Technical colleges and maker clubs want a floor-sweeping robot that students build from a kit, program and then keep in daily use on the workshop floor. It has to pick up dust, crumbs, hair and small chips from hard floors and thin rugs, indoors and dry. The same people run the machines and pay for their repairs. Worn parts must therefore come off with ordinary hand tools and be replaceable in small units, years later, and the working parts should be easy to see. The kit is middle-priced: cost matters, but a machine that stands idle costs the club more.

The robot drives itself under benches and along walls, reaches into corners, keeps off stairs, and stops its wheels when somebody picks it up. It shows short messages on top. A student empties it and clears hair from its floor brush without tools. It runs from its own rechargeable supply at the voltage that the clubs' other kits use.

| Target | Value |
|---|---|
| Volume | 100 a year |
| Mass | at most 3 kg |
| Height | at most 130 mm |
| Width and length over everything | at most 360 mm |
| Turning on the spot, soft bristles aside | within a 450 mm circle |
| Sweeping reach beyond the body, into a corner | at least 35 mm |
| Driving speed at nominal voltage | at least 0.3 m/s |
| Rug edges and floor strips to cross | 5 mm |
| Dirt container | at least 0.5 litre |
| Supply | 11.1 V nominal |
| Average power when cleaning | 42 W |
| Running time | 0.6 h |
| Emptying, and clearing the floor brush | no tools |
| Stair edge ahead | stops and stays up |
| Picked up | wheels stop |

# The design

**What the numbers ask for**

I budget 2.6 kg, or 25.5 N on the floor. The hardest moment for the drive is a 5 mm rug edge. If the two driving wheels carry the whole weight, each needs 12.75 N × 34 mm × sin 31.5° = 0.23 N m, and a grip of 0.61. Full cleaning for 0.6 h at 42 W takes 25 Wh.

**Two decks instead of a shell**

A closed body 310 mm across would need a large mould, which 100 a year can't repay, or several big prints. It would also hide the works. I use two 310 mm discs of 5 mm acrylic, 68 mm apart on eight hexagonal brass posts. Each disc is laser cut, and most units bolt to one of them. 3 mm sheet would be lighter but (5/3)³ = 4.6 times as flexible, and the base is already cut through for wheels, brushes and battery.

The bin sets the gap: 62 mm of body, 3.2 mm of lid and 2.8 mm of squeezed foam under the hatch. The price of open decks is that dust reaches the works, and that there is no bumper. Two infrared sensors look ahead instead.

**Getting dirt up to a bin that stands on the deck**

One brush hung under the base would reach the floor but leave the dirt well below the bin's mouth, which is centred 23 mm above the deck. One roller above the deck would need a radius of over 50 mm to touch the floor. So there are two. A 36 mm floor brush, its axis 17 mm up, flicks dirt up a rubber scraper. A 24 mm roller above it throws the dirt through a flap into the bin.

One gearmotor turns the roller at 1,490 rpm, and a round belt takes the drive down. The 104 mm belt is stretched round a path of 2 × 35.4 + π × 13 = 112 mm, about 7%. At the motor's 0.06 N m peak the belt would have to pull 0.06 / 0.0065 = 9 N. I expect it to slip first, and that needs a test. The belt runs in a chamber walled off from the dirt.

A fan behind the bin draws air through a pleated filter. Its 62 mm impeller at 16,600 rpm has a rim speed of 54 m/s, so it is trued and balanced.

**Corners**

Two side brushes stand at 90 mm forward and 90 mm out, with a tip radius of 71 mm. They reach 127 + 71 − 155 = 43 mm past the rim. Each has its own upright 22 mm gearmotor, 245 rpm and 0.05 N m, which gives 0.7 N at the tip. A belt from the roller would save two motors, but would have to turn through a right angle and slow down six times on the way.

**Wheels that can drop**

A fixed axle would lose grip on uneven floor and couldn't tell when the robot is lifted. I put each wheel on a trailing arm that drops 17 mm, and a switch senses the drop. An in-line gearmotor beside the wheel would be 51 mm long and run into the bin. Instead a short 370 motor lies on the arm's pivot, and the arm is the gear case.

Three spur stages give 4 × 3.75 × 3.5 = 52.5 to 1. The wheel turns at 112 rpm with 0.2 N m rated and 0.6 N m peak, against the 0.23 N m needed. At peak the last gear's teeth carry 0.6 / 0.0168 = 36 N, about 30 MPa in acetal. The wheel's steel axle runs in a bronze bush.

The axles lie 45 mm behind the centre. On the centre line the robot would turn within its own rim, but the 114 mm wheel housing would then hit the roller's motor.

Driving forward tries to push the arm down off its stop. At the rated pull of 0.2 / 0.034 = 5.9 N, a wheel must carry (54 × 5.9 + 20 × 6) / 52.9 = 8.3 N to hold the arm up. That is two thirds of the weight on the two wheels, so the balance must be weighed on the first build.

**The nose**

A fixed skid would drag and catch, so a 28 mm caster wheel carries the front. Two 30° runners on its fork meet edges above about 5 mm before the wheel does, and lift the nose.

The two front stair sensors sit 13° either side of the nose, clear of the side bristles, and look down 33 mm ahead of the caster's contact point. At 30° they would look only 17 mm ahead. The board holds the robot to 0.3 m/s by the wheels' encoders. The sensor's spot takes 6 mm to clear the edge and the board's 10 ms another 3 mm, which leaves 24 mm to stop in: 0.3² / (2 × 0.024) = 1.9 m/s², or 2.5 N a wheel. With 8.3 N on each wheel that needs a grip of 0.3, and a little more as braking shifts weight forward. At 30° it would need 0.9. After reversing, the caster's wheel still points forward and cuts the 33 mm to 15 mm, so the first 80 mm ahead are driven at 0.1 m/s. The same goes for the first 80 mm after the robot is switched on or set down, since the wheel may then point any way.

**Supply and wiring under the base**

Bin, fan and wheels fill the space between the decks, so battery and charger sit in a tray below, 12.5 mm off the floor, and the control board hangs from the base inside it. The pack is three 18650 cells, 11.1 V and 2.6 Ah. The power key and a switch under the bin work in series, so either cuts every drive. Each motor branch has its current sensed, so that a jam can be stopped.

Leads drop through holes in the base and run in clips clear of the side brushes. Each wheel motor's lead leaves the arm 10 mm from its pivot, so its end moves only 3.5 mm as the arm drops. No lead crosses a joint that turns endlessly.

**How 100 a year are made**

- Decks, blocks and housing strips are laser cut from acrylic. The roller housing's strips are cut on edge, so the laser and not the sheet's thickness sets their height.
- Hollow pieces are sintered in PA12: bin, wheel shells, gear cases, nozzle and tray. They need no tools, and bearing seats are reamed or milled afterwards.
- Shafts and pinions are turned steel or brass, the larger gears hobbed acetal.
- Only the tyre needs a mould, a simple compression one.
- Motors, bearings, display, bristles, belt, switches, sensors, battery and charger are bought.

**Building it and opening it again**

The base is built up first: bin seat, caster, wheel units, roller housing, nozzle and belt, side motors and board. The top disc is fitted out separately with fan, display, key and hatch, plugged in through the base and bolted down. The tray follows, with the battery's plug last, and then the side brushes.

For emptying, two latches slide 7.5 mm, the hatch lifts off, and fingers hook under the bin's lid. The floor brush comes out once the snap-on guard is pulled off. A new belt goes in through the roller's right bearing seat, whose cap is prised out, and over the lower pulley once its carrier is unscrewed. The tray covers the board's sockets, so it must come off before the top deck.

**Check against the brief**

- Volume: 100 a year suits these processes. Cost: not costed; the parts list must be priced before release.
- Mass: not shown yet. 2.6 kg against 3 kg is only a budget; the pieces' masses must be added up and the first build weighed.
- Height: met, 117.5 mm over the latch bolts.
- Width and length: met, about 325 mm over the side brushes and 317 mm long.
- Turning: met. The rim sweeps 400 mm; the bristles sweep further and bend.
- Corner reach: met, 43 mm.
- Speed: met, 0.4 m/s at 12 V and so 0.37 m/s at 11.1 V. The board holds it to 0.3 m/s because of stairs.
- 5 mm edges: torque suffices and the guard's rails clear the floor by 7 mm; grip is to be tested. The nose can mount higher sills than the driving wheels can: at 10 mm they would need a grip of 1.0.
- Container: met for gross volume, about 0.62 litre. How much of it fills is to be tested, since dirt above the mouth's lower edge, 18 mm up, leans on the flap.
- Supply: met, 11.1 V.
- Power: to be tested. Brushes, roller and fan take 3.3 A, or 37 W. The 5 V electronics add 1 W. The wheels' full rated current would bring it to 47 W, but level floor needs far less.
- Running time: met by calculation with a new pack, 28.9 Wh / 42 W = 0.69 h. Below 25.2 / 28.9 = 87% of its capacity it misses, so the pack must then be replaced, or be larger from the start.
- Tool-free emptying and brush clearing: met.
- Stairs: to be tested. By calculation the robot stops short of the edge from 0.3 m/s if the tyres' grip is a little over 0.3. On a dusty floor they may slip and let the caster pass the edge, and the brush guard must then catch the nose. A fall could hurt somebody below, so stopping must be proved on dusty floors before release.
- Picked up: to be tested; either arm's switch signals the board to stop the drives.
- Dirt: pick-up of dust, crumbs, hair and chips is to be tested on hard floors and thin rugs.
- Benches and walls: open. The two forward sensors stand 108 mm apart and none looks sideways, so a thin leg or a wall alongside can be missed. A bumper and side sensors, not in the model yet, must be added.
- Repair: brushes, belt and wheels come off with ordinary hand tools, bristles together with their core or hub. Spares for later years aren't secured; their sources must be settled first.
- Messages: met, by a 128 × 64 display.

design.py (build123d, millimetres) builds the pieces and their assembly, and ends with product, the parts list, where each made piece names the folder of its shop programs. Its other words: bodies: what moves as one, the first standing still; joins: how the copies of a body hold; joints: a tree, each at 0 in the pose drawn; stops: copies that meet at the end of a range; couples: gears, screws, belts and cables; followers: pushed along until they touch; rolls: how it runs on the floor; springs: their two ends; cables: drawn only; order: each copy with the way it comes from, and how far; show: about six seconds of the product at work; along: threaded on before the wire is fixed; limbs: a latch, tab or flap that bends as part of its piece; carries: the load of its use; yearly: how many are made in a year; spec: the ratings, loads, sizes and flows of such a product; drives: what moves each axis. Part 1 of 3:

FILE: design.py
"""Two-deck DIY sweeping robot. +x is forward, +y the robot's left."""

import math
from functools import cache

from build123d import *


SIDES = (1, -1)
EDGE = 0.3  # lead-in on turned ends
M2_CLEAR, M3_CLEAR, M4_CLEAR = 2.2, 3.2, 4.3
SHEET_PLAY = 0.5  # beside a face of cast sheet, whose thickness strays by a tenth
SNAP_BARB, SNAP_PLAY = 0.8, 0.2  # a snap arm's barb, and its gap to the wall

# Decks and posts
DISC_D, DISC_T = 310, 5
DECK = 38  # top of the base above the floor
LONG_POST, SHORT_POST, POST_AF, POST_CIRCLE, POSTS = 60, 8, 4.7, 296, 8
POST_TAP, POST_STUD = 9, 6
RELIEF = 1.5
STUD = [(3, -POST_STUD, -RELIEF), (2.3, -RELIEF, 0)]  # diameter, from, to
GAP = LONG_POST + SHORT_POST
BELLY, CEILING, TOP = DECK - DISC_T, DECK + GAP, DECK + GAP + DISC_T
CLIFF_ANGLES, CLIFF_WINDOW, SPARE_HOLES = (13, -13, 60, -60, 150, -150), (6, 10), [(56.5, 87.5), (56.5, 97.5)]
EYES, EYE_Z, WALL_SENSOR = [(0.4, 2.3), (0.4, -2.3)], (-2, 3), (120, 54)  # a sensor's two 3 mm lenses in their holder

# Hatch and latches
HATCH_X, HATCH_SIZE, HATCH_R, HATCH_PLAY = -10, (102, 170), 10, 0.3
PAD_SIZE, PAD_Y, PAD_T = (70, 17), 63.5, 4
LATCH_X, LATCH_Y, LATCH_COVER, LATCH_T = -9, 105, (60, 40), 2
SPACER_W, SPACER_T, LATCH_HOLES = 10, 2.5, (-10, 15)
SLIDE_SIZE, SLIDE_HEAD, LATCH_TRAVEL = 50, 3.5, 7.5
LATCH_PITCH, SLIDE_Y = LATCH_COVER[0] - SPACER_W, LATCH_Y + LATCH_COVER[1] / 2 + SLIDE_HEAD - SLIDE_SIZE / 2
RAMP_ANGLE, SLIDE_RAMP, HATCH_RAMP, RAMP_RUN = 30, 1.5, 1.2, 0.5  # the slide draws the hatch down by both ramps' heights; the cutter's point runs 0.5 off the edge
DETENT_ARM, DETENT_Y, DETENT_RIDE, SLIDE_PLAY = (2.4, 19.5), 105.5, 0.7, 0.25
LEDGE_Y, LEDGE_T, LEDGE_GAP = (83, 100), 3, 30

# Display and power key
DISPLAY_X, BEZEL, GLASS, BEZEL_H = 100, (50, 79), (41, 69), 8
DISPLAY_BOARD, DISPLAY_PITCH, PCB_T = (70, 93), (64, 88), 1.6
KEY_AT, KEY_D, KEY_HOLE, KEY_PITCH = (-100, 80), 38, 40, 50
CUP_D, CUP_EAR, CUP_DEPTH, KEY_TRAVEL, PLUNGER_H = 44, 6, 19, 2.5, 11

# Caster
CASTER_X, TOWER, TOWER_PITCH, LAYER, CAVITY_D, KEEPER_T = 120, 50, 40, 8, 44, 6
FORK_D, TRAIL, CASTER_D, CASTER_W, CASTER_AXLE = 42, 9, 28, 12, 24
CASTER_WHEEL, CASTER_EDGE, CASTER_BORE = [(CASTER_D, -CASTER_W / 2, CASTER_W / 2)], 2, 4.15
SKID, SKID_ANGLE, SKID_T = ((-2, 3), 19), 30, 2.5  # the runners' heel above the floor, and their reach
KING_PIN = [(5.9, -20.5, -2), (20, -2, 0)]  # diameter, from, to
CLIP_GROOVE, KING_TAP, FORK_BORES = (5, -19, -18.25), 10, (6.05, 4.05)
CASTER_PIN, PIN_GROOVE = [(3.95, -26.4, 0), (6, 0, 1.5)], (3.2, -25.05, -24.4)

# 22 mm gearmotors and side brushes
GEARHEAD, CAN, END_CAP, MOTOR_RING = (24, 20), (22, 27), 3, 1
MOTOR_PILOT, MOTOR_PITCH, MOTOR_SHAFT, MOTOR_FLAT = 10, 17, (3, 12), 1
BRUSH_X, BRUSH_Y, BRUSH_ANGLE, BRUSH_ARMS = 90, 90, 48, 3
BLOCK_D, COLLAR_T, BLOCK_CIRCLE = 36, 5, 30
HEX_AF, HEX_L, HEX_Z, HEX_BORE, HEX_TAP, HEX_SET = 7, 20.5, BELLY - 10, 10.5, 8.5, 16
BRUSH_TIP, BRUSH_DROOP, TUFT, TUFT_L, TUFT_SEAT, ARM_SECTION = 71, 22, (4.2, 2.4), 50, 6, (6, 4.2)
BRUSH_PRESS = 2  # the floor bends the tips up so far; the straight tufts are drawn bent

# Roller and its housing; heights are above the deck
ROLLER_X, ROLLER_H, ROLLER_D = 40, 13.5, 24
HOUSING_X, HOUSING_Y, SILL_T, SILL_H, SLOPE = (19, 61), 68, 6, 10, 20
TAB_X, STRIP_HOLES, END_SCREWS = (46, 51), (-50, 0, 50), (25, 49)
INNER_Y, STRIP_X, STACK_H = HOUSING_Y - LAYER, HOUSING_X[1] - LAYER / 2, SILL_T + 3 * LAYER
THROAT_X, THROAT_Y, END_TAP, TAB_PLAY = (24, 53), 59, 9, 0.4
SILL_W, FRAME_W, EAR_T = 5, 4, 3
BEARING, BEARING_Y = (4, 13, 5), 61  # 624-2Z
CAP, PLUG_CAP = [(12.9, -2, 0), (16.5, 0, 1.5)], [(13.08, -2, 0), (16.5, 0, 1.5)]
CAP_RECESS, CAP_HOLE = (10, 1.5), 10
CORE_Y, CORE_D, FLANGE_D, STRIP_Y, STRIP_T, STRIP_ROOT, TWIST, ROWS = 58, 13, 16, 50, 2, 4, 150, 3
BELT_Y, BELT_CORD, PULLEY_D, CORE_BORE = -55.5, 2, 13, (5, 13)
VEE_ANGLE, VEE_ROOT, PARTITION, TUNNEL_D = 40, 10, (51, 53), FLANGE_D + 1  # the belt's grooves, and the wall between it and the dirt
ROLLER_TUNNEL_D, SEAT_PLAY = FLANGE_D + 3, 0.2  # round the roller's flanges, and under the inlet frame's fins
JOURNAL = [(5.05, -12, 0), (6, 0, 2.9), (3.99, 2.9, 7.7)]
DRIVE_JOURNAL, JOURNAL_FLAT = [*JOURNAL[:2], (3.99, 2.9, 22)], (1.5, 8)
COUPLING, COUPLING_Y, COUPLING_SETS, COUPLING_BORES = [(11, 0, 18)], 72, (4.5, 13.5), (4.02, 3.02)
BRACKET_Y, BRACKET_T, BRACKET_R, BRACKET_W, BRACKET_FOOT, BRACKET_NOSE = 93, 2, 2, 27, 20, 9.5
BRACKET_PLAY = 0.6  # in its holes, so that the motor is set in line with the roller
BRACKET_HOLES = [(x, y) for x in (-10, 10) for y in (-15.5, -7.5)]  # clear of the bend
SWEEP_X, SWEEP_Z, SWEEP_D, NOZZLE_X, NOZZLE_EAR = 32, 17, 36, (9.5, 53), (4, 62)  # floor brush and nozzle
SOLE_Z, RAIL_Z, GUARD_H, GUARD_SNAP, GUARD_SNAP_Y = 9.5, 7, 19.5, (12, 1.3, 28), 27  # a snap arm is width, thickness, height of its catch
CARRIER_D, CARRIER_BORE, CARRIER_Z, CARRIER_T, CARRIER_SCREWS, OUTER_BEARING_Y = 16, BEARING[1] - 0.05, (-7.5, 5), 2.5, [(6.5, 10), (6.5, -10)], 68
PULLEY, PULLEY_Y, PULLEY_GROOVE = [(15, 0, 5), (10, 5, 6.7), (6, 6.7, 7.45), (3.99, 7.45, 21.5)], 53.5, (3.2, 19.55, 20.2)
PEG, PEG_SOCKET, SOCKET_DEPTHS = 5, 5.3, (4.8, 5.5)  # the floor brush's square drive, broached and drilled
LIP, LIP_ANGLE, GASKET_T, GASKET_GAP, GASKET_RIM = (18, 101, 1), 55, 6, 3 * math.sqrt(2), 5

# Bin; heights are above the deck
BIN_X, BIN_Y, BIN_R, BIN_H, WALL, BIN_FLOOR = (-59, 39), 73, 10, 62, 2, 4.5
BIN_FOOT, BIN_KNEE, BIN_SEAT_T, LID_T, LID_LIP = 16, 13, 4, 3.2, 2.6
GRIP_W, GRIP_Y, GRIP_H, GRIP_LIP = 26, 61, 36, 4  # the finger recesses under the hatch's pads
LID_SNAP, LID_SNAP_X, FILTER_SNAP = (8, 1.5, -14), 28, (5, 1.6, 13)
GUIDE_AT, GUIDE_D, GUIDE_H, BIN_SWITCH_AT, BIN_SWITCH_H = (-22, 45), (17, 2), 13, (-42, -44), -4
INLET, FLAP, FLAP_SWING, FILTER, FILTER_H = (14, 100), (22, 106, 0.5), 50, (10, 80, 32), 27

# Fan; heights are above the deck
FAN_X, FAN_R, FAN_FRONT, FAN_H, FAN_DECK, FAN_LUG = -98, 44, 37, (16, 60), (29.5, 32), 16
FAN_SPACER_R, FAN_PITCH, FAN_WELL = 56, 50, 45
FAN_LUGS = [(x, s * y) for x, y in ((29.5, 51.5), (-22.5, 43)) for s in SIDES]
FAN_SCREWS, FAN_BOSS_D = [(31, 38), (31, -38), (-42, -15)], 6
FAN_MOTOR, FAN_MOTOR_PITCH, FAN_SHAFT = (27.7, 32.6), 16, 2.3  # size 365
IMPELLER_HUB, IMPELLER_BORE, IMPELLER_H = 9, FAN_SHAFT, FAN_H[0] + 2
IMPELLER_Z, EYE_R, SHROUD_R = (2, 8.5, 10), 22, 24  # tops of disc, blades and shroud
SEAL_T, SEAL_GAP, GROMMET = 3, 2, (5, 2.6, 7)  # the grommet's hole, bore and flange
IMPELLER_R, BLADES, FAN_WINDOW, FAN_WINDOW_H, FAN_LEAD_H = 31, 9, (74, 22), 44, 42
TONGUE, SCROLL, FAN_OUTLET, OUTLETS, FAN_SLOTS, FAN_BAR = 50, 270, (84, 63), 7, 14, 1.6  # angles from the front, and counts

# Wheel housings; heights are above the deck
SHELL_X, SHELL_Y, SHELL_H, SHELL_BACK_R = (-88, 26), (93, 121), (-15, 53), 22
BULGE_X, BULGE_Y, BULGE_H, BULGE_CROWN, BULGE_CREASE, SEAM = -72, 133, 46, 3, -21, 5
LUGS, LUG_D, LUG_H, LUG_SPIGOT = [(-34.5, 138.5), (-93, 112), (-15, 88)], 10, 13, 7
BULGE_R, COVE = 6.5, 4
POCKET_AT, POCKET, POCKET_H = (-10, 107), (22, 16), (35, 40)

# Wheel drive. A stage is module, pinion teeth, gear teeth; z runs outward from the motor's face
STAGES, SHIFT, BACKLASH = [(0.5, 12, 48), (0.7, 12, 45), (0.8, 12, 42)], 0.3, 0.05
SHAFTS = [sum(m * (p + g) / 2 for m, p, g in STAGES[:k]) for k in range(4)]
ARM, WHEEL_D, WHEEL_Z, RIM_D, TREADS = SHAFTS[3], 68, (-16.5, -1.5), 58, 30
PIVOT_X, PIVOT_H, ARM_Y, ARM_DROP = 8, 16, 114, 20
ARM_ANGLE = math.degrees(math.asin((DECK + PIVOT_H - WHEEL_D / 2) / ARM))
ARM_R, CASE_WALL, CASE_H, SLEEVE, SLEEVE_D, STUB_D = (15, 21.5), 2.5, 11.5, (-21.5, -17.2), 28, 8
CASE_SCREWS, CASE_DOWELS = [(-11, 0), (45.3, 17.6), (45.3, -17.6)], [(22, 15), (22, -15)]
WHEEL_MOTOR, WHEEL_MOTOR_PITCH, WHEEL_MOTOR_BOSS, BOSS_SEAT = (24.4, 30.8), 17, 6.4, 6.45  # size 370
tip_d = lambda module, teeth, shift: module * (teeth + 2 + 2 * shift)
GEAR_Z, GEAR_BORES, PINION_Z = [(4.2, 7.2), (7.7, 11.2), (3.15, 7.15)], (5, 6, 8), [(3.5, 7.5), (7.2, 11.3), (2.7, 7.7)]
PIVOTS = [(2.87, 0.2, 2.7), (2.87, 11.3, 13.8)]
SECOND_SHAFT = [PIVOTS[0], (5.08, 2.7, 7.2), (tip_d(*STAGES[1][:2], SHIFT), *PINION_Z[1]), PIVOTS[1]]
THIRD_SHAFT = [PIVOTS[0], (tip_d(*STAGES[2][:2], SHIFT), *PINION_Z[2]), (6.08, 7.7, 11.3), PIVOTS[1]]
HUB_Z, TYRE_BORE, BARB = (-14.5, -9.7), RIM_D - 1.5, 0.6
AXLE, AXLE_AF, AXLE_TAP = [(6.95, HUB_Z[0], GEAR_Z[2][0]), (8.08, *GEAR_Z[2])], 4.6, 8
BUSH, BUSH_BORE = [(10.08, -9.5, 2.5), (12, 2.5, 3)], 7
BUSH_SEAT, JOURNAL_BORE, JOURNAL_DEPTH, PINION_BORE, DOWEL_HOLES, DOWEL_DEPTHS = 10, 3, 4, 2, (2.02, 2.05), (4, 3)
SPRING_AT, SPRING_H, SPRING_D, SPRING_WIRE, SPRING_FREE, SPRING_COILS = (-12, 121), (28, 44), 7, 0.6, 27, 9
FINGER_H, SWITCH_TRAVEL, SWITCH_PITCH, SWITCH_PIN = 31.5, [-0.8, 4.8], 16, 12

# Tray, battery and control board under the base
TRAY_X, TRAY_Y, TRAY_Z, TRAY_FLOOR = (-136, 3), 56, DECK - 25.5, DECK - 23.5
TRAY_EARS = [(x, s * y) for x, y in ((-30, 62), (-141, 36)) for s in SIDES]
WING_X, WING_Y, WING_Z, JACK_BAY = (-130.5, -111.5, -37), 89, 21, 13.4  # the bay holds the socket's nut by its flats
BATTERY, BATTERY_PAD_T, BATTERY_AT, JACK_AT = (56, 68, 19), 6, (-27.5, 19.5), (-148, -18, DECK - 14.5)
CHARGER, CHARGER_AT, CHARGER_Z, CHARGER_HOLES = (22, 34, 6), (-13, -35.5), TRAY_FLOOR + 4, [(-8, -14), (8, 14)]
BOARD_X, BOARD, BOARD_R, BOARD_POST, VOLTS = -96, (72, 100), 2, 5, 11.1
BOARD_HOLES = [(x, s * 34) for x in (-31, 31) for s in SIDES]
SOCKET_X, SUPPLY_Y = dict(brush=-64.5, roller=-72, bin=-72, wheel=-83.5, sensors=-100, fan=-114, key=-123, display=-116), -24
LANE_Y, LANE_Z, PLUG_Z = dict(brush=72.5, roller=75, wheel=77.8, near=80.6, wall=82.5, far=84.4), BELLY - 6.3, BELLY - BOARD_POST - 4
CLIP, CLIP_AT, SMALL_CLIP = (8, 19, 9.5), (0, 78), (8, 8, 6)
SMALL_CLIPS, ROLLER_CLIP = [(92, 58, 0), (63, 66, 90), (60, 104, 60)], (ROLLER_X, 112, 90)  # x, y, and the way that the leads run
BRUSH_LEAD, ROLLER_LEAD, WHEEL_LEAD, DROP_Y, DISPLAY_CLIP = (77, 70.5), (ROLLER_X, 142), (-50, 79), 63, (-9, -89.5)

UP = (Align.CENTER, Align.CENTER, Align.MIN)
CUT = Mode.SUBTRACT


def polar(r, angle, about=(0, 0)):
    return about[0] + r * math.cos(math.radians(angle)), about[1] + r * math.sin(math.radians(angle))


def corners(pitch, about=(0, 0)):
    return [(about[0] + i * pitch[0] / 2, about[1] + j * pitch[1] / 2) for i in SIDES for j in SIDES]


def both(*points):
    """The points of the left side, then their mirror images."""
    return [(x, s * y) for s in SIDES for x, y in points]


def moved(points, dx, dy=0):
    return [(x + dx, y + dy) for x, y in points]


POST_AT = [polar(POST_CIRCLE / 2, k * 360 / POSTS) for k in range(POSTS)]
LATCH_BOLTS = both(*[(LATCH_X + s * LATCH_PITCH / 2, LATCH_Y + y) for s in SIDES for y in LATCH_HOLES])
DISPLAY_BOLTS = corners(DISPLAY_PITCH, (DISPLAY_X, 0))
KEY_BOLTS = moved([(KEY_PITCH / 2, 0), (-KEY_PITCH / 2, 0)], *KEY_AT)
FAN_BOLTS = corners((FAN_PITCH, FAN_PITCH), (FAN_X, 0))
TOWER_HOLES = corners((TOWER_PITCH, TOWER_PITCH))
BLOCK_ANGLES = (0, 120, 240)
BLOCK_HOLES = [polar(BLOCK_CIRCLE / 2, a) for a in BLOCK_ANGLES]
BLOCK_BOLTS = both(*moved(BLOCK_HOLES, BRUSH_X, BRUSH_Y))
FACE_HOLES = both((0, MOTOR_PITCH / 2))
STRIP_BOLTS = [(STRIP_X, y) for y in STRIP_HOLES]
END_BOLTS = both(*[(x, HOUSING_Y - LAYER / 2) for x in END_SCREWS])
BRACKET_BOLTS = moved(BRACKET_HOLES, ROLLER_X, BRACKET_Y)
BOARD_POSTS = moved(BOARD_HOLES, BOARD_X)
TRAPPED_NUTS, NUT_SEAT = both(NOZZLE_EAR) + TRAY_EARS[:2], 1.2
BELT_SPAN = math.dist((ROLLER_X, DECK + ROLLER_H), (SWEEP_X, SWEEP_Z))
CARRIER_SEAT = BEARING_Y + BEARING[2] - HOUSING_Y - CARRIER_Z[0]
SWEEP_ROOM, FAN_DROP_X = SWEEP_D / 2 + 0.8, SOCKET_X["fan"] + 0.5
SHANK = (LATCH_PITCH - SPACER_W) / 2 - SLIDE_PLAY
LIP_PLACE = Pos(SWEEP_X, 0, SWEEP_Z) * Rot(0, 180 + LIP_ANGLE, 0) * Pos(1.9, 0, SWEEP_D / 2 + 0.4)  # tangent to the brush; x runs up the slope
SLOPE_L = SLOPE * math.sqrt(2)
SLOPE_PLANE = Plane((HOUSING_X[0] + SLOPE / 2, 0, SILL_H + SLOPE / 2), x_dir=(1, 0, 1), z_dir=(-1, 0, 1))


# Features

def rod(d, z0, z1, at=((0, 0),), mode=Mode.ADD):
    with Locations(*[(x, y, z0) for x, y in at]):
        Cylinder(d / 2, z1 - z0, align=UP, mode=mode)


def bore(d, z0, z1, at=((0, 0),)):
    rod(d, z0, z1, at, CUT)


def block(x, y, z, mode=Mode.ADD):
    with Locations((min(x), min(y), min(z))):
        Box(*(abs(b - a) for a, b in (x, y, z)), align=Align.MIN, mode=mode)


def raised(sketch, z0, z1, mode=Mode.ADD):
    extrude(Pos(0, 0, z0) * sketch, z1 - z0, dir=(0, 0, 1), mode=mode)


def across(sketch, y0, y1, mode=Mode.ADD):
    """Extrudes a side view, drawn in x and z, along y."""
    extrude(Plane.XZ.offset(-y0) * sketch, y1 - y0, dir=(0, 1, 0), mode=mode)


def along(sketch, x0, x1, mode=Mode.ADD):
    """Extrudes an end view, drawn in y and z, along x."""
    extrude(Plane.YZ.offset(x0) * sketch, x1 - x0, dir=(1, 0, 0), mode=mode)


def spun(points, mode=Mode.ADD):
    revolve(Plane.XZ * polygon(points), Axis.Z, mode=mode)


def polygon(points):
    with BuildSketch() as s:
        with BuildLine():
            Polyline(*points, close=True)
        make_face()
    return s.sketch


def rounded(x, y, r):
    with BuildSketch() as s:
        with Locations((sum(x) / 2, sum(y) / 2)):
            RectangleRounded(abs(x[1] - x[0]), abs(y[1] - y[0]), r)
    return s.sketch


def hexagon(af):
    with BuildSketch() as s:
        RegularPolygon(af / 2, 6, major_radius=False)
    return s.sketch


def ears(points, roots, d):
    """Round-ended lugs, each from its hole to a root in the wall."""
    with BuildSketch() as s:
        for (x, y), (u, v) in zip(points, roots):
            with Locations(Pos(x, y) * Rot(0, 0, math.degrees(math.atan2(v - y, u - x)))):
                Circle(d / 2)
                Rectangle(math.dist((x, y), (u, v)), d, align=(Align.MIN, Align.CENTER))
    return s.sketch


def stepped(steps, edge=EDGE):
    """The outside of a turned piece as (r, z), with a lead-in on each outer corner. Gear blanks stay square."""
    points, sizes = [], [0, *(step[0] for step in steps), 0]
    for (d, z0, z1), below, above in zip(steps, sizes, sizes[2:]):
        low, high = (0 if (z0, z1) in PINION_Z else min(edge, (z1 - z0) / 3, max(d - beside, 0) / 6) for beside in (below, above))
        points += [(d / 2 - low, z0), (d / 2, z0 + low), (d / 2, z1 - high), (d / 2 - high, z1)]
    return list(dict.fromkeys(points))


def turned(steps, edge=EDGE):
    spun([(0, steps[0][1]), *stepped(steps, edge), (0, steps[-1][2])])


def grooved(d, z0, z1):
    spun([(d / 2, z0), (d, z0), (d, z1), (d / 2, z1)], CUT)


def vee_width(d):
    """Of a belt groove, at that diameter."""
    half = math.radians(VEE_ANGLE / 2)
    return (d - PULLEY_D) * math.tan(half) + BELT_CORD / math.cos(half)


def belt_groove(z):
    spun([(d / 2, z + s * vee_width(d) / 2) for d, s in ((VEE_ROOT, -1), (TUNNEL_D, -1), (TUNNEL_D, 1), (VEE_ROOT, 1))], CUT)


def snap_arm(wall, way, root, catch, thickness):
    """Its barb points that way into the wall. The lead-in is 30 degrees and the catch 45, so that a hand can pull it off."""
    face, up = wall - way * SNAP_PLAY, math.copysign(1, catch - root)
    barb = [(0, 0), (SNAP_BARB, SNAP_BARB), (SNAP_BARB, SNAP_BARB + 0.4), (0, 2.6), (-thickness, 2.6)]
    return polygon([(face, root), *[(face + way * u, catch + up * (v - SNAP_PLAY)) for u, v in barb], (face - way * thickness, root)])


def snap_groove(wall, way, catch, up):
    return polygon([(wall + way * u, catch + up * (v - 0.05)) for u, v in ((0, 0), (SNAP_BARB, SNAP_BARB), (SNAP_BARB, 2.7), (0, 2.7))])


def ramp(edge, face, height, way, down):
    """Bevels the edge at y = edge over the slide's width, as a pointed cutter does. way: into the piece, along y; down: into it, along -z."""
    slope, point = math.tan(math.radians(RAMP_ANGLE)), edge - way * RAMP_RUN
    deep = height + RAMP_RUN * slope
    along(polygon([(point, face), (point + way * deep / slope, face), (point, face - down * deep)]), -SLIDE_SIZE / 2 - 1, SLIDE_SIZE / 2 + 1, CUT)
    with Locations(*at([(s * (SLIDE_SIZE / 2 + 1), point) for s in SIDES], face, (90 + 90 * down, 0, 0))):
        Cone(deep / slope, 0, deep, align=UP, mode=CUT)


def toothed(module, teeth, shift):
    """A 20 degree involute gear with one tooth on +x."""
    angle, pitch, tip = math.radians(20), module * teeth / 2, tip_d(module, teeth, shift) / 2
    base, root, involute = pitch * math.cos(angle), tip - 2.25 * module, lambda a: math.tan(a) - a
    thickness = module * (math.pi / 2 + 2 * shift * math.tan(angle)) - BACKLASH
    half = lambda r: math.degrees(thickness / 2 / pitch + involute(angle) - involute(math.acos(min(1, base / r))))
    flank, step, edges = (max(root, base), (max(root, base) + tip) / 2, tip), 360 / teeth, []
    for k in range(teeth):
        at = lambda r, side: polar(r, k * step + side * half(r))
        edges += [Edge.make_three_point_arc(*[at(r, side) for r in flank]) for side in SIDES]
        edges += [Edge.make_line(at(root, side), at(base, side)) for side in SIDES if base > root]
        edges.append(Edge.make_three_point_arc(at(tip, -1), at(tip, 0), at(tip, 1)))
        edges.append(Edge.make_three_point_arc(at(root, 1), polar(root, (k + 0.5) * step), polar(root, (k + 1) * step - half(root))))
    return Face(Wire.combine(edges)[0])


# Decks and posts

def make_base_disc():
    with BuildPart() as p:
        with BuildSketch():
            Circle(DISC_D / 2)
            for angle in CLIFF_ANGLES:
                with Locations(Rot(0, 0, angle) * Pos(POST_CIRCLE / 2, 0)):
                    RectangleRounded(*CLIFF_WINDOW, 0.5, mode=CUT)
            well = shell_plan(-0.4)
            add([well, well.mirror(Plane.XZ)], mode=CUT)
            add(rounded(THROAT_X, (-THROAT_Y, THROAT_Y), 2), mode=CUT)
            with Locations(BATTERY_AT):
                RectangleRounded(BATTERY[0] + 1.2, BATTERY[1] + 1.2, 3, mode=CUT)
            with Locations(*both(WHEEL_LEAD)):
                SlotOverall(17, 7, mode=CUT)
            with Locations((FAN_DROP_X, DROP_Y)):
                SlotOverall(17, 9, mode=CUT)
            with Locations(BIN_SWITCH_AT):
                RectangleRounded(SWITCH_PITCH + 7, 8, 1, mode=CUT)
        extrude(amount=DISC_T)
        bore(CAVITY_D, 0, DISC_T, [(CASTER_X, 0)])
        bore(CAN[0], 0, DISC_T, both((BRUSH_X, BRUSH_Y)))
        bore(M3_CLEAR, 0, DISC_T, POST_AT + moved(TOWER_HOLES, CASTER_X) + BLOCK_BOLTS + STRIP_BOLTS + BRACKET_BOLTS + SPARE_HOLES)
        bore(M3_CLEAR, 0, DISC_T, both(*LUGS) + both(NOZZLE_EAR) + TRAY_EARS + BOARD_POSTS + END_BOLTS)
        bore(8, 0, DISC_T, both(BRUSH_LEAD) + [ROLLER_LEAD])  # each cable way passes its plug
        bore(11.5, 0, DISC_T, [(SOCKET_X["display"], -DROP_Y)])
    return p.part


def make_top_disc():
    with BuildPart() as p:
        with BuildSketch():
            Circle(DISC_D / 2)
            with Locations((HATCH_X, 0)):
                RectangleRounded(*HATCH_SIZE, HATCH_R, mode=CUT)
            with Locations((DISPLAY_X, 0)):
                RectangleRounded(BEZEL[0] + 0.5, BEZEL[1] + 0.5, 0.5, mode=CUT)
        extrude(amount=DISC_T)
        bore(KEY_HOLE, 0, DISC_T, [KEY_AT])
        bore(M3_CLEAR, 0, DISC_T, POST_AT + LATCH_BOLTS + DISPLAY_BOLTS + KEY_BOLTS + FAN_BOLTS)
        bore(M4_CLEAR, 0, DISC_T, moved(FAN_LUGS, FAN_X))
    return p.part


def make_long_post():
    with BuildPart() as p:
        raised(hexagon(POST_AF), 0, LONG_POST)
        bore(3, 0, POST_TAP)
        bore(3, LONG_POST - POST_TAP, LONG_POST)
    return p.part


def make_short_post():
    with BuildPart() as p:
        raised(hexagon(POST_AF), 0, SHORT_POST)
        spun([(0, -POST_STUD), *stepped(STUD[:1])[:2], (1.5, -RELIEF), (STUD[1][0] / 2, -RELIEF), (STUD[1][0] / 2, 0), (0, 0)])
        bore(3, SHORT_POST - POST_STUD, SHORT_POST)
    return p.part


# Hatch and latches

def hatch_blank():
    with BuildPart() as p:
        with BuildSketch():
            RectangleRounded(*(size - 2 * HATCH_PLAY for size in HATCH_SIZE), HATCH_R - HATCH_PLAY)
        extrude(amount=DISC_T)
    return p.part


def make_hatch():
    with BuildPart() as p:
        add(hatch_blank())
        for s in SIDES:
            ramp(s * (HATCH_SIZE[1] / 2 - HATCH_PLAY), DISC_T, HATCH_RAMP, -s, 1)
    return p.part


def make_hatch_ledge():
    """Carries the hatch when the bin is out."""
    with BuildPart() as p:
        with BuildSketch():
            add(rounded((-LATCH_COVER[0] / 2, LATCH_COVER[0] / 2), LEDGE_Y, 2))
            with Locations((0, LEDGE_Y[0])):
                RectangleRounded(LEDGE_GAP, HATCH_SIZE[1] - 2 * LEDGE_Y[0], 1, mode=CUT)
        extrude(amount=LEDGE_T)
        bore(M3_CLEAR, 0, LEDGE_T, [(s * LATCH_PITCH / 2, LATCH_Y + LATCH_HOLES[0]) for s in SIDES])
    return p.part


def make_hatch_pad():
    with BuildPart() as p:
        with BuildSketch():
            RectangleRounded(*PAD_SIZE, 6)
        extrude(amount=PAD_T)
    return p.part


def make_latch_cover():
    with BuildPart() as p:
        with BuildSketch():
            RectangleRounded(*LATCH_COVER, 0.5)
            with Locations(*[(s * LATCH_PITCH / 2, y) for s in SIDES for y in LATCH_HOLES]):
                Circle(M3_CLEAR / 2, mode=CUT)
        extrude(amount=LATCH_T)
    return p.part


def make_latch_spacer():
    recess = LATCH_TRAVEL + 2 * SLIDE_HEAD + LATCH_COVER[1] - SLIDE_SIZE
    with BuildPart() as p:
        with BuildSketch():
            Rectangle(SPACER_W, LATCH_COVER[1])
            with Locations((-SPACER_W / 2, -LATCH_COVER[1] / 2)):
                Rectangle(SPACER_W / 2 + 0.3, recess, align=Align.MIN, mode=CUT)  # room for the slide's head
            with Locations(*[(-SPACER_W / 2, DETENT_Y - LATCH_Y + y) for y in (0, LATCH_TRAVEL)]):
                RegularPolygon(DETENT_RIDE + 0.35, 4, mode=CUT)  # the detent's notches
            with Locations(*[(0, y) for y in LATCH_HOLES]):
                Circle(M3_CLEAR / 2, mode=CUT)
        extrude(amount=SPACER_T)
    return p.part


def slide_blank():
    """Its nose is at -y. A spring finger in each edge clicks into the spacers' notches, shut and open."""
    (wide, long), tooth, high = DETENT_ARM, DETENT_Y - SLIDE_Y, SLIDE_PLAY + DETENT_RIDE
    with BuildPart() as p:
        with BuildSketch():
            RectangleRounded(SLIDE_SIZE, SLIDE_SIZE, 0.5)
            with GridLocations(2 * SHANK + SPACER_W, 0, 2, 1):
                Rectangle(SPACER_W, SLIDE_SIZE - 2 * SLIDE_HEAD, mode=CUT)
            for s in SIDES:
                add(rounded((s * (SHANK - wide - LATCH_T), s * (SHANK - wide)), (tooth - long, tooth + 2 + LATCH_T), 0.9), mode=CUT)
                with Locations((s * (SHANK - wide / 2), tooth + 2 + LATCH_T / 2)):
                    Rectangle(wide + LATCH_T, LATCH_T, mode=CUT)
                add(polygon([(s * (SHANK + u), tooth + s * v) for u, v in ((0, -high - 0.3), (high, -0.3), (high, 0.3), (0, high + 0.3))]))
        extrude(amount=LATCH_T)
    return p.part


def make_latch_slide():
    with BuildPart() as p:
        add(slide_blank())
        ramp(-SLIDE_SIZE / 2, 0, SLIDE_RAMP, 1, -1)
    return p.part


# Power key; z = 0 is the underside of the top disc

def make_key_cup():
    r, floor = CUP_D / 2, -CUP_DEPTH
    with BuildPart() as p:
        raised(ears([(KEY_PITCH / 2, 0), (-KEY_PITCH / 2, 0)], [(0, 0)] * 2, 10), -CUP_EAR, 0)
        spun([(0, floor), (8, floor), (r, 1 - CUP_EAR), (r, 0), (0, 0)])
        ledge = -1.5 - KEY_TRAVEL
        spun([(0, floor + WALL), (7.5, floor + WALL), (r - 2.5, ledge - 1), (r - 2.5, ledge), (r - 1, ledge), (r - 1, 0), (0, 0)], CUT)
        bore(7.3, floor, 0)
        bore(3.4, -CUP_EAR, 0, [(KEY_PITCH / 2, 0), (-KEY_PITCH / 2, 0)])
    return p.part


def make_key_cap():
    r, rim, foot = KEY_D / 2, CUP_D / 2 - 1.3, PLUNGER_H - CUP_DEPTH
    with BuildPart() as p:
        spun([(0, foot - 2), (3.2, foot - 2), (3.2, 3), (r - 1.5, 3), (r - 1.5, -1.5), (rim, -1.5), (rim, 0), (r, 0), (r, DISC_T - 0.5), (r - 0.5, DISC_T), (0, DISC_T)])
        bore(4.2, foot - 2, foot)
    return p.part


# Caster; z = 0 is the underside of the tower's lid

def tower_plate(thickness, centre, corner):
    with BuildPart() as p:
        with BuildSketch():
            RectangleRounded(TOWER, TOWER, 0.5)
            Circle(centre / 2, mode=CUT)
        extrude(amount=thickness)
        bore(corner, 0, thickness, TOWER_HOLES)
    return p.part


def make_caster_plate():
    return tower_plate(LAYER, CAVITY_D - 1, M3_CLEAR)


def make_caster_lid():
    return tower_plate(LAYER, M3_CLEAR, 3)


def make_caster_keeper():
    return tower_plate(KEEPER_T, FORK_D + 0.2, M3_CLEAR)  # its bore backs the fork in a knock


def make_king_pin():
    with BuildPart() as p:
        turned(KING_PIN)
        grooved(*CLIP_GROOVE)
        bore(3, -KING_TAP, 0)
    return p.part


def make_caster_axle():
    with BuildPart() as p:
        turned(CASTER_PIN)
        grooved(*PIN_GROOVE)
    return p.part


CASTER_H = DECK + 2 * LAYER
CASTER_AXLE_Z = CASTER_D / 2 - CASTER_H


def make_caster_fork():
    r, top, deck, skirt, cheek = FORK_D / 2 - 0.5, KING_PIN[1][1], CLIP_GROOVE[2] + 0.4, -26, CASTER_W / 2 + 0.4
    with BuildPart() as p:
        spun([(0, top), (6, top), (6, deck + 3), (r - WALL, deck + 3), (r - WALL, -8), (r, -8), (r, skirt), (r - WALL, skirt), (r - WALL, deck), (0, deck)])
        with BuildSketch(mode=Mode.PRIVATE) as side:
            with Locations((-TRAIL, CASTER_AXLE_Z)):
                Circle(5)
            Polygon((-TRAIL - 5, deck), (-TRAIL - 5, CASTER_AXLE_Z), (5 - TRAIL, CASTER_AXLE_Z), (8, deck), align=None)
        (heel, low), reach = SKID
        toe = low + (reach - heel) * math.tan(math.radians(SKID_ANGLE))
        runner = polygon([(x, z - CASTER_H) for x, z in ((-TRAIL, CASTER_D / 2 - 5), (heel, low), (reach, toe), (reach, toe + 2), (r - 3, CASTER_H + skirt - 3))] + [(r - 3, deck), (-TRAIL, deck)])
        for s in SIDES:
            across(side.sketch, s * cheek, s * CASTER_AXLE / 2)
            across(runner, s * cheek, s * (cheek + SKID_T))  # lifts the nose onto a sill before the wheel meets it
        with Locations((-TRAIL, 0, CASTER_AXLE_Z)):
            Cylinder(CASTER_D / 2 + 1.2, 2 * cheek, rotation=(90, 0, 0), mode=CUT)
            Cylinder(FORK_BORES[1] / 2, CASTER_AXLE, rotation=(90, 0, 0), mode=CUT)
        bore(FORK_BORES[0], deck, top)
    return p.part


def make_caster_wheel():
    with BuildPart() as p:
        turned(CASTER_WHEEL, CASTER_EDGE)
        bore(CASTER_BORE, -CASTER_W / 2, CASTER_W / 2)
    return p.part


# Side brushes

def make_motor_block():
    with BuildPart() as p:
        rod(BLOCK_D, 0, LAYER)
        bore(MOTOR_PILOT + 0.3, 0, LAYER)
        bore(M2_CLEAR, 0, LAYER, FACE_HOLES)
        bore(M3_CLEAR, 0, LAYER, BLOCK_HOLES)
    return p.part


def make_motor_collar():
    with BuildPart() as p:
        rod(BLOCK_D, 0, COLLAR_T)
        bore(GEARHEAD[0] + 0.3, 0, COLLAR_T)
        bore(M3_CLEAR, 0, COLLAR_T, BLOCK_HOLES)
    return p.part


def make_hexagon_coupling():
    with BuildPart() as p:
        raised(hexagon(HEX_AF), 0, HEX_L)
        bore(COUPLING_BORES[1], HEX_L - HEX_BORE, HEX_L)
        bore(2.5, 0, HEX_L)
        bore(3, 0, HEX_TAP)
        with Locations(Plane.XZ):
            bore(2, -HEX_AF, 0, [(0, HEX_SET)])
    return p.part


# A tuft's frame: at its tip, z along it toward the hub
TUFT_PLACE = Pos(BRUSH_TIP, 0, TUFT[1] / 2 * math.cos(math.radians(BRUSH_DROOP)) - HEX_Z - BRUSH_PRESS) * Rot(0, BRUSH_DROOP - 90, 0)


def make_brush_hub():
    root = (BRUSH_TIP - 6) / math.cos(math.radians(BRUSH_DROOP))
    with BuildPart() as p:
        raised(Rot(0, 0, 30) * hexagon(16), -2.5, 4.5)
        rod(12, 4.5, 7)
        for k in range(BRUSH_ARMS):
            with Locations(Rot(0, 0, k * 360 / BRUSH_ARMS) * TUFT_PLACE * Pos(0, 0, TUFT_L - TUFT_SEAT)):
                Box(ARM_SECTION[1], ARM_SECTION[0], root - TUFT_L + TUFT_SEAT, align=UP)
                Box(TUFT[1] + 0.1, TUFT[0] + 0.1, TUFT_SEAT, align=UP, mode=CUT)
        raised(Rot(0, 0, 30) * hexagon(HEX_AF + 0.2), 0, 7, CUT)
        bore(3.4, -2.5, 0)
    return p.part


# Roller housing

def strip(half, height):
    """Cut on edge, so that the laser gives the stack its height, and the sheet only its width."""
    with BuildPart() as p:
        block((-half, half), (0, height), (0, LAYER))
        with Locations(Plane.XZ):
            bore(M3_CLEAR, -height, 0, [(y, LAYER / 2) for y in STRIP_HOLES])
    return p.part


def make_front_sill():
    return strip(HOUSING_Y, SILL_T)


def make_long_strip():
    return strip(HOUSING_Y, LAYER)


def make_short_strip():
    return strip(INNER_Y - SHEET_PLAY, LAYER)


def make_rear_sill():
    with BuildPart() as p:
        Box(2 * (INNER_Y - SHEET_PLAY), SILL_H, SILL_W, align=(Align.CENTER, Align.MIN, Align.MIN))
    return p.part


def make_end_plate():
    (rear, front), back, low, high = HOUSING_X, HOUSING_X[1] - LAYER - SHEET_PLAY, SILL_T + LAYER + TAB_PLAY, SILL_T + 2 * LAYER - TAB_PLAY
    shoulder = STACK_H - TAB_PLAY
    with BuildPart() as p:
        with BuildSketch():
            Polygon((rear, 0), (back, 0), (back, low), (front, low), (front, high), (back, high), (back, shoulder),
                    (TAB_X[1], shoulder), (TAB_X[1], STACK_H + SILL_T), (TAB_X[0], STACK_H + SILL_T), (TAB_X[0], shoulder),
                    (rear + shoulder - SILL_H, shoulder), (rear, SILL_H), align=None)
        extrude(amount=LAYER)
        bore(BEARING[1], 0, LAYER, [(ROLLER_X, ROLLER_H)])
        with Locations(Plane.XZ):
            bore(3, -END_TAP, 0, [(x, LAYER / 2) for x in END_SCREWS])
    return p.part


def make_housing_cover():
    with BuildPart() as p:
        block((HOUSING_X[0] + SLOPE + 1, HOUSING_X[1]), (-HOUSING_Y, HOUSING_Y), (0, SILL_T))
        for s in SIDES:
            block((TAB_X[0] - TAB_PLAY, TAB_X[1] + TAB_PLAY), (s * (INNER_Y - SHEET_PLAY), s * HOUSING_Y), (0, SILL_T), CUT)
        bore(3, 0, SILL_T, STRIP_BOLTS)
    return p.part


def make_bearing_cap():
    with BuildPart() as p:
        turned(PLUG_CAP)
        bore(CAP_RECESS[0], CAP[0][1], CAP[0][1] + CAP_RECESS[1])
    return p.part


def make_open_bearing_cap():
    with BuildPart() as p:
        turned(CAP)
        bore(CAP_HOLE, CAP[0][1], CAP[1][2])
    return p.part


def twisted(r0, r1, width, half, turn):
    """A helical band about z, radially from r0 to r1."""
    section = Pos(0, 0, -half) * Rot(0, 0, turn - TWIST * half / STRIP_Y / 2) * polygon([(r0, -width / 2), (r1, -width / 2), (r1, width / 2), (r0, width / 2)])
    return Solid.extrude_linear_with_rotation(section.face(), (0, 0, -half), (0, 0, 2 * half), TWIST * half / STRIP_Y)


def bristle_core(right):
    """Slotted for the strips, and bored for a journal at the left end; the right flange ends so far from the middle."""
    r, flange, neck = CORE_D / 2, FLANGE_D / 2, STRIP_Y + 0.5
    with BuildPart() as p:
        spun([(0, -right), (flange, -right), (flange, -neck), (r, -neck), (r, neck), (flange, neck), (flange, CORE_Y), (0, CORE_Y)])
        for k in range(ROWS):
            add(twisted(STRIP_ROOT - 0.02, flange - 0.5, STRIP_T + 0.1, STRIP_Y + 0.2, k * 360 / ROWS + 20), mode=CUT)
        bore(CORE_BORE[0], CORE_Y - CORE_BORE[1], CORE_Y)
    return p.part


def make_roller_core():
    with BuildPart() as p:
        add(bristle_core(CORE_Y))
        belt_groove(BELT_Y)
        bore(CORE_BORE[0], -CORE_Y, CORE_BORE[1] - CORE_Y)
    return p.part


def make_floor_core():
    """Plugs into the drive pulley, and leaves the belt behind when it comes out.."""
    with BuildPart() as p:
        add(bristle_core(PARTITION[1]))
        block((-PEG / 2, PEG / 2), (-PEG / 2, PEG / 2), (-PARTITION[1] - PEG, -PARTITION[1]))
        chamfer(p.edges().group_by(Axis.Z)[0], 0.7)
    return p.part


def make_drive_pulley():
    """z runs outward from its face.."""
    with BuildPart() as p:
        turned(PULLEY)
        belt_groove(-BELT_Y - PULLEY_Y)
        grooved(*PULLEY_GROOVE)
        block((-PEG_SOCKET / 2, PEG_SOCKET / 2), (-PEG_SOCKET / 2, PEG_SOCKET / 2), (0, SOCKET_DEPTHS[0]), CUT)
        bore(PEG_SOCKET, 0, SOCKET_DEPTHS[1])
    return p.part


def make_roller_journal():
    with BuildPart() as p:
        turned(JOURNAL)
    return p.part


def make_drive_journal():
    end = DRIVE_JOURNAL[-1][2]
    with BuildPart() as p:
        turned(DRIVE_JOURNAL)
        block((JOURNAL_FLAT[0], 3), (-3, 3), (end - JOURNAL_FLAT[1], end), CUT)
    return p.part


def make_round_coupling():
    d, _, length = COUPLING[0]
    with BuildPart() as p:
        turned(COUPLING)
        bore(COUPLING_BORES[0], 0, length / 2)
        bore(COUPLING_BORES[1], 0, length)
        with Locations(Plane.YZ):
            bore(3, 0, d, [(0, z) for z in COUPLING_SETS])
    return p.part


def make_motor_bracket():
    t, r, half, knee = BRACKET_T, BRACKET_R, BRACKET_W / 2, BRACKET_T + BRACKET_R
    with BuildPart() as p:
        with BuildSketch(Plane.YZ) as side:
            Polygon((-BRACKET_FOOT, 0), (0, 0), (0, ROLLER_H), (-t, ROLLER_H), (-t, t), (-BRACKET_FOOT, t), align=None)
            fillet(side.vertices().sort_by_distance((0, 0, 0))[0], knee)
            fillet(side.vertices().sort_by_distance((-t, t, 0))[0], r)
        extrude(amount=half, both=True)
        across(polygon([(-half, ROLLER_H), (half, ROLLER_H), (half / 2, ROLLER_H + BRACKET_NOSE), (-half / 2, ROLLER_H + BRACKET_NOSE)]), -t, 0)
        bore(3 + BRACKET_PLAY, 0, t, BRACKET_HOLES)
        with Locations(Plane.XZ):
            bore(MOTOR_PILOT + BRACKET_PLAY, 0, t, [(0, ROLLER_H)])
            bore(2 + BRACKET_PLAY, 0, t, [(s * MOTOR_PITCH / 2, ROLLER_H) for s in SIDES])
    return p.part


def brush_room(left):
    """What nozzle and guard leave free: the brush's chamber up to y = left, the tunnels for its flanges and the pulley, and the carriers' saddles."""
    with Locations(Pos(SWEEP_X, 0, SWEEP_Z) * Rot(-90, 0, 0)):
        bore(2 * SWEEP_ROOM, -PARTITION[0], left)
        bore(TUNNEL_D, -INNER_Y, INNER_Y)
        bore(CARRIER_D + 0.3, -HOUSING_Y - SNAP_PLAY, HOUSING_Y + SNAP_PLAY)

def make_nozzle():
    """Hoods the floor brush under the throat, down to its axis."""
    (rear, front), left, (wide, _, catch) = NOZZLE_X, PARTITION[0] + PEG, GUARD_SNAP
    fin, knee, top = (THROAT_X[0] + 0.3, THROAT_X[1] - SHEET_PLAY), DECK + SILL_H + 0.8, DECK + ROLLER_H - SEAT_PLAY / 2
    with BuildPart() as p:
        block(NOZZLE_X, (-HOUSING_Y, HOUSING_Y), (SWEEP_Z, BELLY))
        block((front, STRIP_X), (-HOUSING_Y, HOUSING_Y), (BELLY - WALL, BELLY))
        raised(ears(STRIP_BOLTS, [(front - 1, y) for y in STRIP_HOLES], 8), BELLY - EAR_T, BELLY)
        raised(ears(both(NOZZLE_EAR), both((rear + 1, NOZZLE_EAR[1])), 9), BELLY - EAR_T, BELLY)
        # The belt's chamber is walled off up to the roller's axis
        across(polygon([(fin[0], BELLY), (fin[1], BELLY), (fin[1], top), (fin[0] + top - knee, top), (fin[0], knee)]), -PARTITION[1], -PARTITION[0])
        block((SWEEP_X - TUNNEL_D / 2, ROLLER_X + 6), (-THROAT_Y, -PARTITION[1]), (SWEEP_Z, BELLY), CUT)
        with Locations((ROLLER_X, 0, DECK + ROLLER_H)):
            Cylinder(ROLLER_TUNNEL_D / 2, 2 * INNER_Y, rotation=(90, 0, 0), mode=CUT)
        brush_room(left)
        block((SWEEP_X - 11.5, SWEEP_X + SWEEP_ROOM), (-PARTITION[0], left), (SWEEP_Z, BELLY), CUT)
        with Locations(Plane.XZ):
            bore(1.7, INNER_Y + 0.5, HOUSING_Y, [(SWEEP_X + x, SWEEP_Z + z) for z, x in CARRIER_SCREWS])
        for wall, way in ((rear, 1), (front, -1)):
            for y in (GUARD_SNAP_Y, -GUARD_SNAP_Y):
                across(snap_groove(wall, way, catch, 1), y - wide / 2 - 1, y + wide / 2 + 1, CUT)
        bore(3.4, BELLY - EAR_T, BELLY, STRIP_BOLTS + both(NOZZLE_EAR))
        bore(6.2, BELLY - 3, BELLY, END_BOLTS)
    return p.part


def make_brush_guard():
    """Closes the nozzle from below and carries the scraper."""
    (rear, front), (wide, thick, catch), (long, _, lip) = NOZZLE_X, GUARD_SNAP, LIP
    inside = HOUSING_Y + SNAP_PLAY
    back, nose, end = rear - SNAP_PLAY - WALL, front + SNAP_PLAY + WALL, inside + WALL
    with BuildPart() as p:
        across(polygon([(back, GUARD_H), (back, SOLE_Z + 2), (rear, SOLE_Z), (front - 2.5, SOLE_Z), (nose, SOLE_Z + 5), (nose, GUARD_H)]), -end, end)
        for s in SIDES:
            across(polygon([(rear, SOLE_Z), (rear + 6, RAIL_Z), (front - 9, RAIL_Z), (front - 2.5, SOLE_Z)]), s * PARTITION[0], s * end)
        block((rear - SNAP_PLAY, front + SNAP_PLAY), (-inside, inside), (SWEEP_Z, GUARD_H), CUT)
        brush_room(PARTITION[0])
        block((SWEEP_X - 14, SWEEP_X + 14), (-end, -inside), (0, GUARD_H), CUT)  # for the drive carrier
        with Locations(*both((BRUSH_X, BRUSH_Y))):
            Cone(BRUSH_TIP + 5, 0, (BRUSH_TIP + 5) * math.tan(math.radians(BRUSH_DROOP)), align=UP, mode=CUT)  # for the side brushes
        with Locations(LIP_PLACE):
            block((-long / 2, long / 2 + 0.1), (-PARTITION[0], PARTITION[0]), (-0.2, lip), CUT)
            block((-long / 2, long / 2 - 4), (-PARTITION[0], PARTITION[0]), (-2, 0), CUT)
        for wall, way, rim in ((rear, 1, back), (front, -1, nose)):
            for y in (GUARD_SNAP_Y, -GUARD_SNAP_Y):
                block((wall, rim), (y - wide / 2 - 1, y + wide / 2 + 1), (SWEEP_Z, GUARD_H), CUT)
                across(snap_arm(wall, way, SWEEP_Z, catch, thick), y - wide / 2, y + wide / 2)
    return p.part


def make_idle_carrier():
    """Comes out with the floor brush, and pulls off it so that hair can be cleared."""
    with BuildPart() as p:
        turned([(CARRIER_D, CARRIER_Z[0], 0)])
        bore(CARRIER_BORE, CARRIER_Z[0], CARRIER_Z[0] + CARRIER_SEAT)
        bore(CAP_HOLE, CARRIER_Z[0], -1.2)
    return p.part


def make_drive_carrier():
    """Holds the drive pulley in two bearings."""
    inner, outer = CARRIER_Z
    with BuildPart() as p:
        rod(CARRIER_D, inner, outer)
        raised(ears(CARRIER_SCREWS, [(0, 0)] * 2, 7), 0, CARRIER_T)
        bore(CARRIER_BORE, inner, inner + CARRIER_SEAT)
        bore(CARRIER_BORE, OUTER_BEARING_Y - HOUSING_Y, outer)
        bore(CAP_HOLE, inner, outer)
        bore(2.5, 0, CARRIER_T, CARRIER_SCREWS)
    return p.part


def make_inlet_frame():
    """Backs the inlet gasket between the end plates, and walls the belt off above the roller's axis."""
    rear, top, half, front, axis = HOUSING_X[0], STACK_H - TAB_PLAY, INNER_Y - SHEET_PLAY, THROAT_X[1] - SHEET_PLAY, ROLLER_H + SEAT_PLAY / 2
    back, toe = lambda z: (rear + FRAME_W + z - SILL_H, z), rear + SILL_W + SHEET_PLAY
    with BuildPart() as p:
        across(polygon([(rear, SILL_H), back(SILL_H), back(top), (rear + top - SILL_H, top)]), -half, half)
        with Locations(SLOPE_PLANE):
            Box(SLOPE_L - 2 * GASKET_RIM, 2 * PARTITION[0], 4 * FRAME_W, mode=CUT)
        for s in SIDES:
            across(polygon([back(axis), (front, axis), (front, top), back(top)]), s * PARTITION[0], s * PARTITION[1])
            across(polygon([back(SILL_H), (toe, SILL_H), (toe, SILL_H - 3), (toe + 2, SILL_H - 3), back(toe + 2 - rear - FRAME_W + SILL_H)]), s * (PARTITION[1] + 0.5), s * half)  # hooks over the sill
        block((ROLLER_X + ROLLER_TUNNEL_D / 2, front), PARTITION, (SEAT_PLAY - DISC_T, axis))  # the left fin's leg stands on the nozzle's front wall, as the right fin does on the belt's wall
        with Locations((ROLLER_X, 0, ROLLER_H)):
            Cylinder(ROLLER_D / 2 + 0.8, 2 * PARTITION[0], rotation=(90, 0, 0), mode=CUT)
            Cylinder(ROLLER_TUNNEL_D / 2, 2 * INNER_Y, rotation=(90, 0, 0), mode=CUT)
    return p.part


def make_floor_lip():
    with BuildPart() as p:
        with BuildSketch():
            RectangleRounded(*LIP[:2], 0.5)
        extrude(amount=LIP[2])
    return p.part


def foam_frame(outside, inside, thickness):
    with BuildPart() as p:
        with BuildSketch():
            RectangleRounded(*outside, 1)
            RectangleRounded(*inside, 1, mode=CUT)
        extrude(amount=thickness)
    return p.part


def make_inlet_gasket():
    return foam_frame((SLOPE_L - 1, 2 * THROAT_Y), (SLOPE_L - 2 * GASKET_RIM, 2 * PARTITION[0]), GASKET_T)


def make_fan_gasket():
    return foam_frame([size + 2 * GASKET_RIM for size in FAN_WINDOW], FAN_WINDOW, 3)


# Bin; z = 0 is the deck

def bin_plan(front, inset):
    return rounded((BIN_X[0] + inset, front - inset), (inset - BIN_Y, BIN_Y - inset), BIN_R - inset)


def bin_body(inset, bottom):
    lift = inset * math.tan(math.radians(22.5))
    knee, chin = BIN_KNEE + lift, BIN_KNEE + BIN_X[1] - BIN_FOOT + lift
    with BuildPart() as p:
        raised(bin_plan(BIN_FOOT, inset), bottom, knee)
        loft([Pos(0, 0, knee) * bin_plan(BIN_FOOT, inset), Pos(0, 0, chin) * bin_plan(BIN_X[1], inset)], ruled=True)
        raised(bin_plan(BIN_X[1], inset), chin, BIN_H)
    return p.part


def grips(grow, inner, z, mode):
    """The two finger recesses, widened by grow, from y = inner outward."""
    for s in SIDES:
        block((HATCH_X - GRIP_W / 2 - grow, HATCH_X + GRIP_W / 2 + grow), (s * inner, s * (BIN_Y + 5 * (mode == CUT))), z, mode)


def guides(grow, bottom, mode=Mode.ADD):
    """The two cones that lead the bin to its seat from 7.5 aside, grown all round."""
    (foot, tip), top = GUIDE_D, BIN_SEAT_T + GUIDE_H + grow
    with Locations(*[(x, y, bottom) for x, y in both(GUIDE_AT)]):
        Cone(foot / 2 + 1.2 * grow, tip / 2 + 0.6 * grow, top - bottom, align=UP, mode=mode)


def make_bin():
    rear, (deep, wide, high), (arm, thick, long) = BIN_X[0] + WALL, FILTER, FILTER_SNAP
    with BuildPart() as p:
        add(bin_body(0, 0))
        for s in SIDES:
            with Locations((HATCH_X, s * BIN_Y, 52.5)):
                Cylinder(4.5, 58, rotation=(0, 90, 0))
        add(bin_body(WALL, BIN_FLOOR + WALL), mode=CUT)
        raised(bin_plan(BIN_FOOT, WALL), 0, BIN_FLOOR, CUT)
        # Finger recesses, pockets for the guides, and grooves for the lid's snap arms
        grips(WALL, GRIP_Y - WALL, (GRIP_H - WALL, BIN_H), Mode.ADD)
        grips(0, GRIP_Y, (GRIP_H, BIN_H), CUT)
        guides(0.5 + WALL, BIN_FLOOR)
        guides(0.5, BIN_FLOOR, CUT)
        for x, y in both(*[(HATCH_X + s * LID_SNAP_X, BIN_Y - WALL) for s in SIDES]):
            along(snap_groove(y, math.copysign(1, y), BIN_H + LID_SNAP[2], -1), x - LID_SNAP[0] / 2 - 1, x + LID_SNAP[0] / 2 + 1, CUT)
        across(polygon([(BIN_X[0], 0), (BIN_X[0] + 1.1, 0), (BIN_X[0], 3)]), -BIN_Y, BIN_Y, CUT)  # lead-in past the fan gasket
        block((BIN_X[1] - 0.6, BIN_X[1]), (-57, 57), (41, 59), CUT)
        with Locations(SLOPE_PLANE):
            Box(*INLET, 16, align=UP, mode=CUT)
        # The filter's pocket, snap arms and grille
        block((rear, rear + deep + 1.8), (-wide / 2 - 1.8, wide / 2 + 1.8), (FILTER_H - 1.5, FILTER_H + high - 1))
        block((rear, rear + deep + 0.2), (-wide / 2 - 0.2, wide / 2 + 0.2), (FILTER_H, BIN_H), CUT)
        block((rear, rear + deep + 2), (3 - wide / 2, wide / 2 - 3), (FILTER_H + 3, BIN_H), CUT)
        for s in SIDES:
            middle, root = rear + deep / 2 + 0.5, FILTER_H + high - long
            block((middle - arm / 2 - 1, middle + arm / 2 + 1), (s * wide / 2, s * (wide / 2 + 2)), (root, BIN_H), CUT)
            along(snap_arm(s * wide / 2, -s, root, root + long + 0.05, thick), middle - arm / 2, middle + arm / 2)
        with Locations(Plane.YZ.offset(BIN_X[0]) * Pos(0, FAN_WINDOW_H)):
            with GridLocations(9.2, 7.4, 8, 3):
                Box(7.8, 6, WALL, align=UP, mode=CUT)
    return p.part


def make_bin_lid():
    with BuildPart() as p:
        raised(bin_plan(BIN_X[1], 0), 0, LID_T)
        chamfer(p.edges().group_by(Axis.Z)[-1], 0.6)
        raised(bin_plan(BIN_X[1], WALL + 0.3), -LID_LIP, 0)
        raised(bin_plan(BIN_X[1], WALL + 1.8), -LID_LIP, 0, CUT)
        # It overhangs the finger recesses, as a hook, and snaps into the bin's end walls
        grips(WALL + 0.3, GRIP_Y - WALL - 0.3, (-LID_LIP, 0), CUT)
        grips(0, GRIP_Y + GRIP_LIP, (0, LID_T), CUT)
        wide, thick, catch = LID_SNAP
        for x, y in both(*[(HATCH_X + s * LID_SNAP_X, BIN_Y - WALL) for s in SIDES]):
            along(snap_arm(y, math.copysign(1, y), 0, catch, thick), x - wide / 2, x + wide / 2)
    return p.part


def make_inlet_flap():
    with BuildPart() as p:
        with BuildSketch():
            RectangleRounded(*FLAP[:2], 2)
        extrude(amount=FLAP[2])
    return p.part


def make_bin_spacer():
    """Guides the bin to its seat and locates it by its skirt, roofs the battery, and carries the bin switch and four nuts.."""
    x, y = BIN_SWITCH_AT
    screws = [(x + s * SWITCH_PITCH / 2, y) for s in SIDES]
    with BuildPart() as p:
        raised(bin_plan(BIN_FOOT, WALL + 0.4), 0, 1)
        loft([Pos(0, 0, 1) * bin_plan(BIN_FOOT, WALL + 0.4), Pos(0, 0, BIN_SEAT_T) * bin_plan(BIN_FOOT, WALL + 2.1)], ruled=True)
        guides(0, BIN_SEAT_T)
        for nut in TRAPPED_NUTS:
            raised(Pos(*nut) * hexagon(5.8), NUT_SEAT, BIN_SEAT_T, CUT)
        bore(3.4, 0, NUT_SEAT, TRAPPED_NUTS)
        rod(5, BIN_SWITCH_H, 0, screws)
        bore(1.7, BIN_SWITCH_H, 2, screws)
        block((x - 5.3, x + 5.3), (y - 3.3, y + 3.3), (0, BIN_SEAT_T), CUT)
    return p.part


# Fan; z = 0 is the deck

def fan_plan(r, front):
    with BuildSketch() as s:
        with BuildLine():
            ThreePointArc((0, r), (-r, 0), (0, -r))
            Polyline((0, -r), (front, -r), (front, r), (0, r))
        make_face()
    return s.sketch


def seal_plan(play):
    with BuildSketch() as s:
        add(fan_plan(FAN_R - WALL - play, FAN_FRONT - WALL - play))
        add(fan_plan(FAN_R - WALL - GASKET_RIM - 0.2, FAN_FRONT - WALL - GASKET_RIM - 0.2), mode=CUT)
        with Locations(*moved(FAN_BOLTS, -FAN_X)):
            Circle(3.5, mode=CUT)
    return s.sketch


def make_outer_fan_spacer():
    with BuildPart() as p:
        raised(fan_plan(FAN_SPACER_R, FAN_FRONT), 0, LAYER)
        raised(fan_plan(FAN_R + 0.3, FAN_FRONT + 1), 0, LAYER, CUT)
        bore(M4_CLEAR, 0, LAYER, FAN_LUGS)
        bore(6.5, 0, LAYER, [(-POST_CIRCLE / 2 - FAN_X, 0)])
    return p.part


def make_inner_fan_spacer():
    with BuildPart() as p:
        raised(fan_plan(FAN_R - WALL - 0.4, FAN_FRONT - WALL - 0.4), 0, LAYER)
        bore(FAN_WELL, 0, LAYER)
        block((-9, 9), (0, 29), (0, LAYER), CUT)
        bore(M3_CLEAR, 0, LAYER, moved(FAN_BOLTS, -FAN_X))
    return p.part
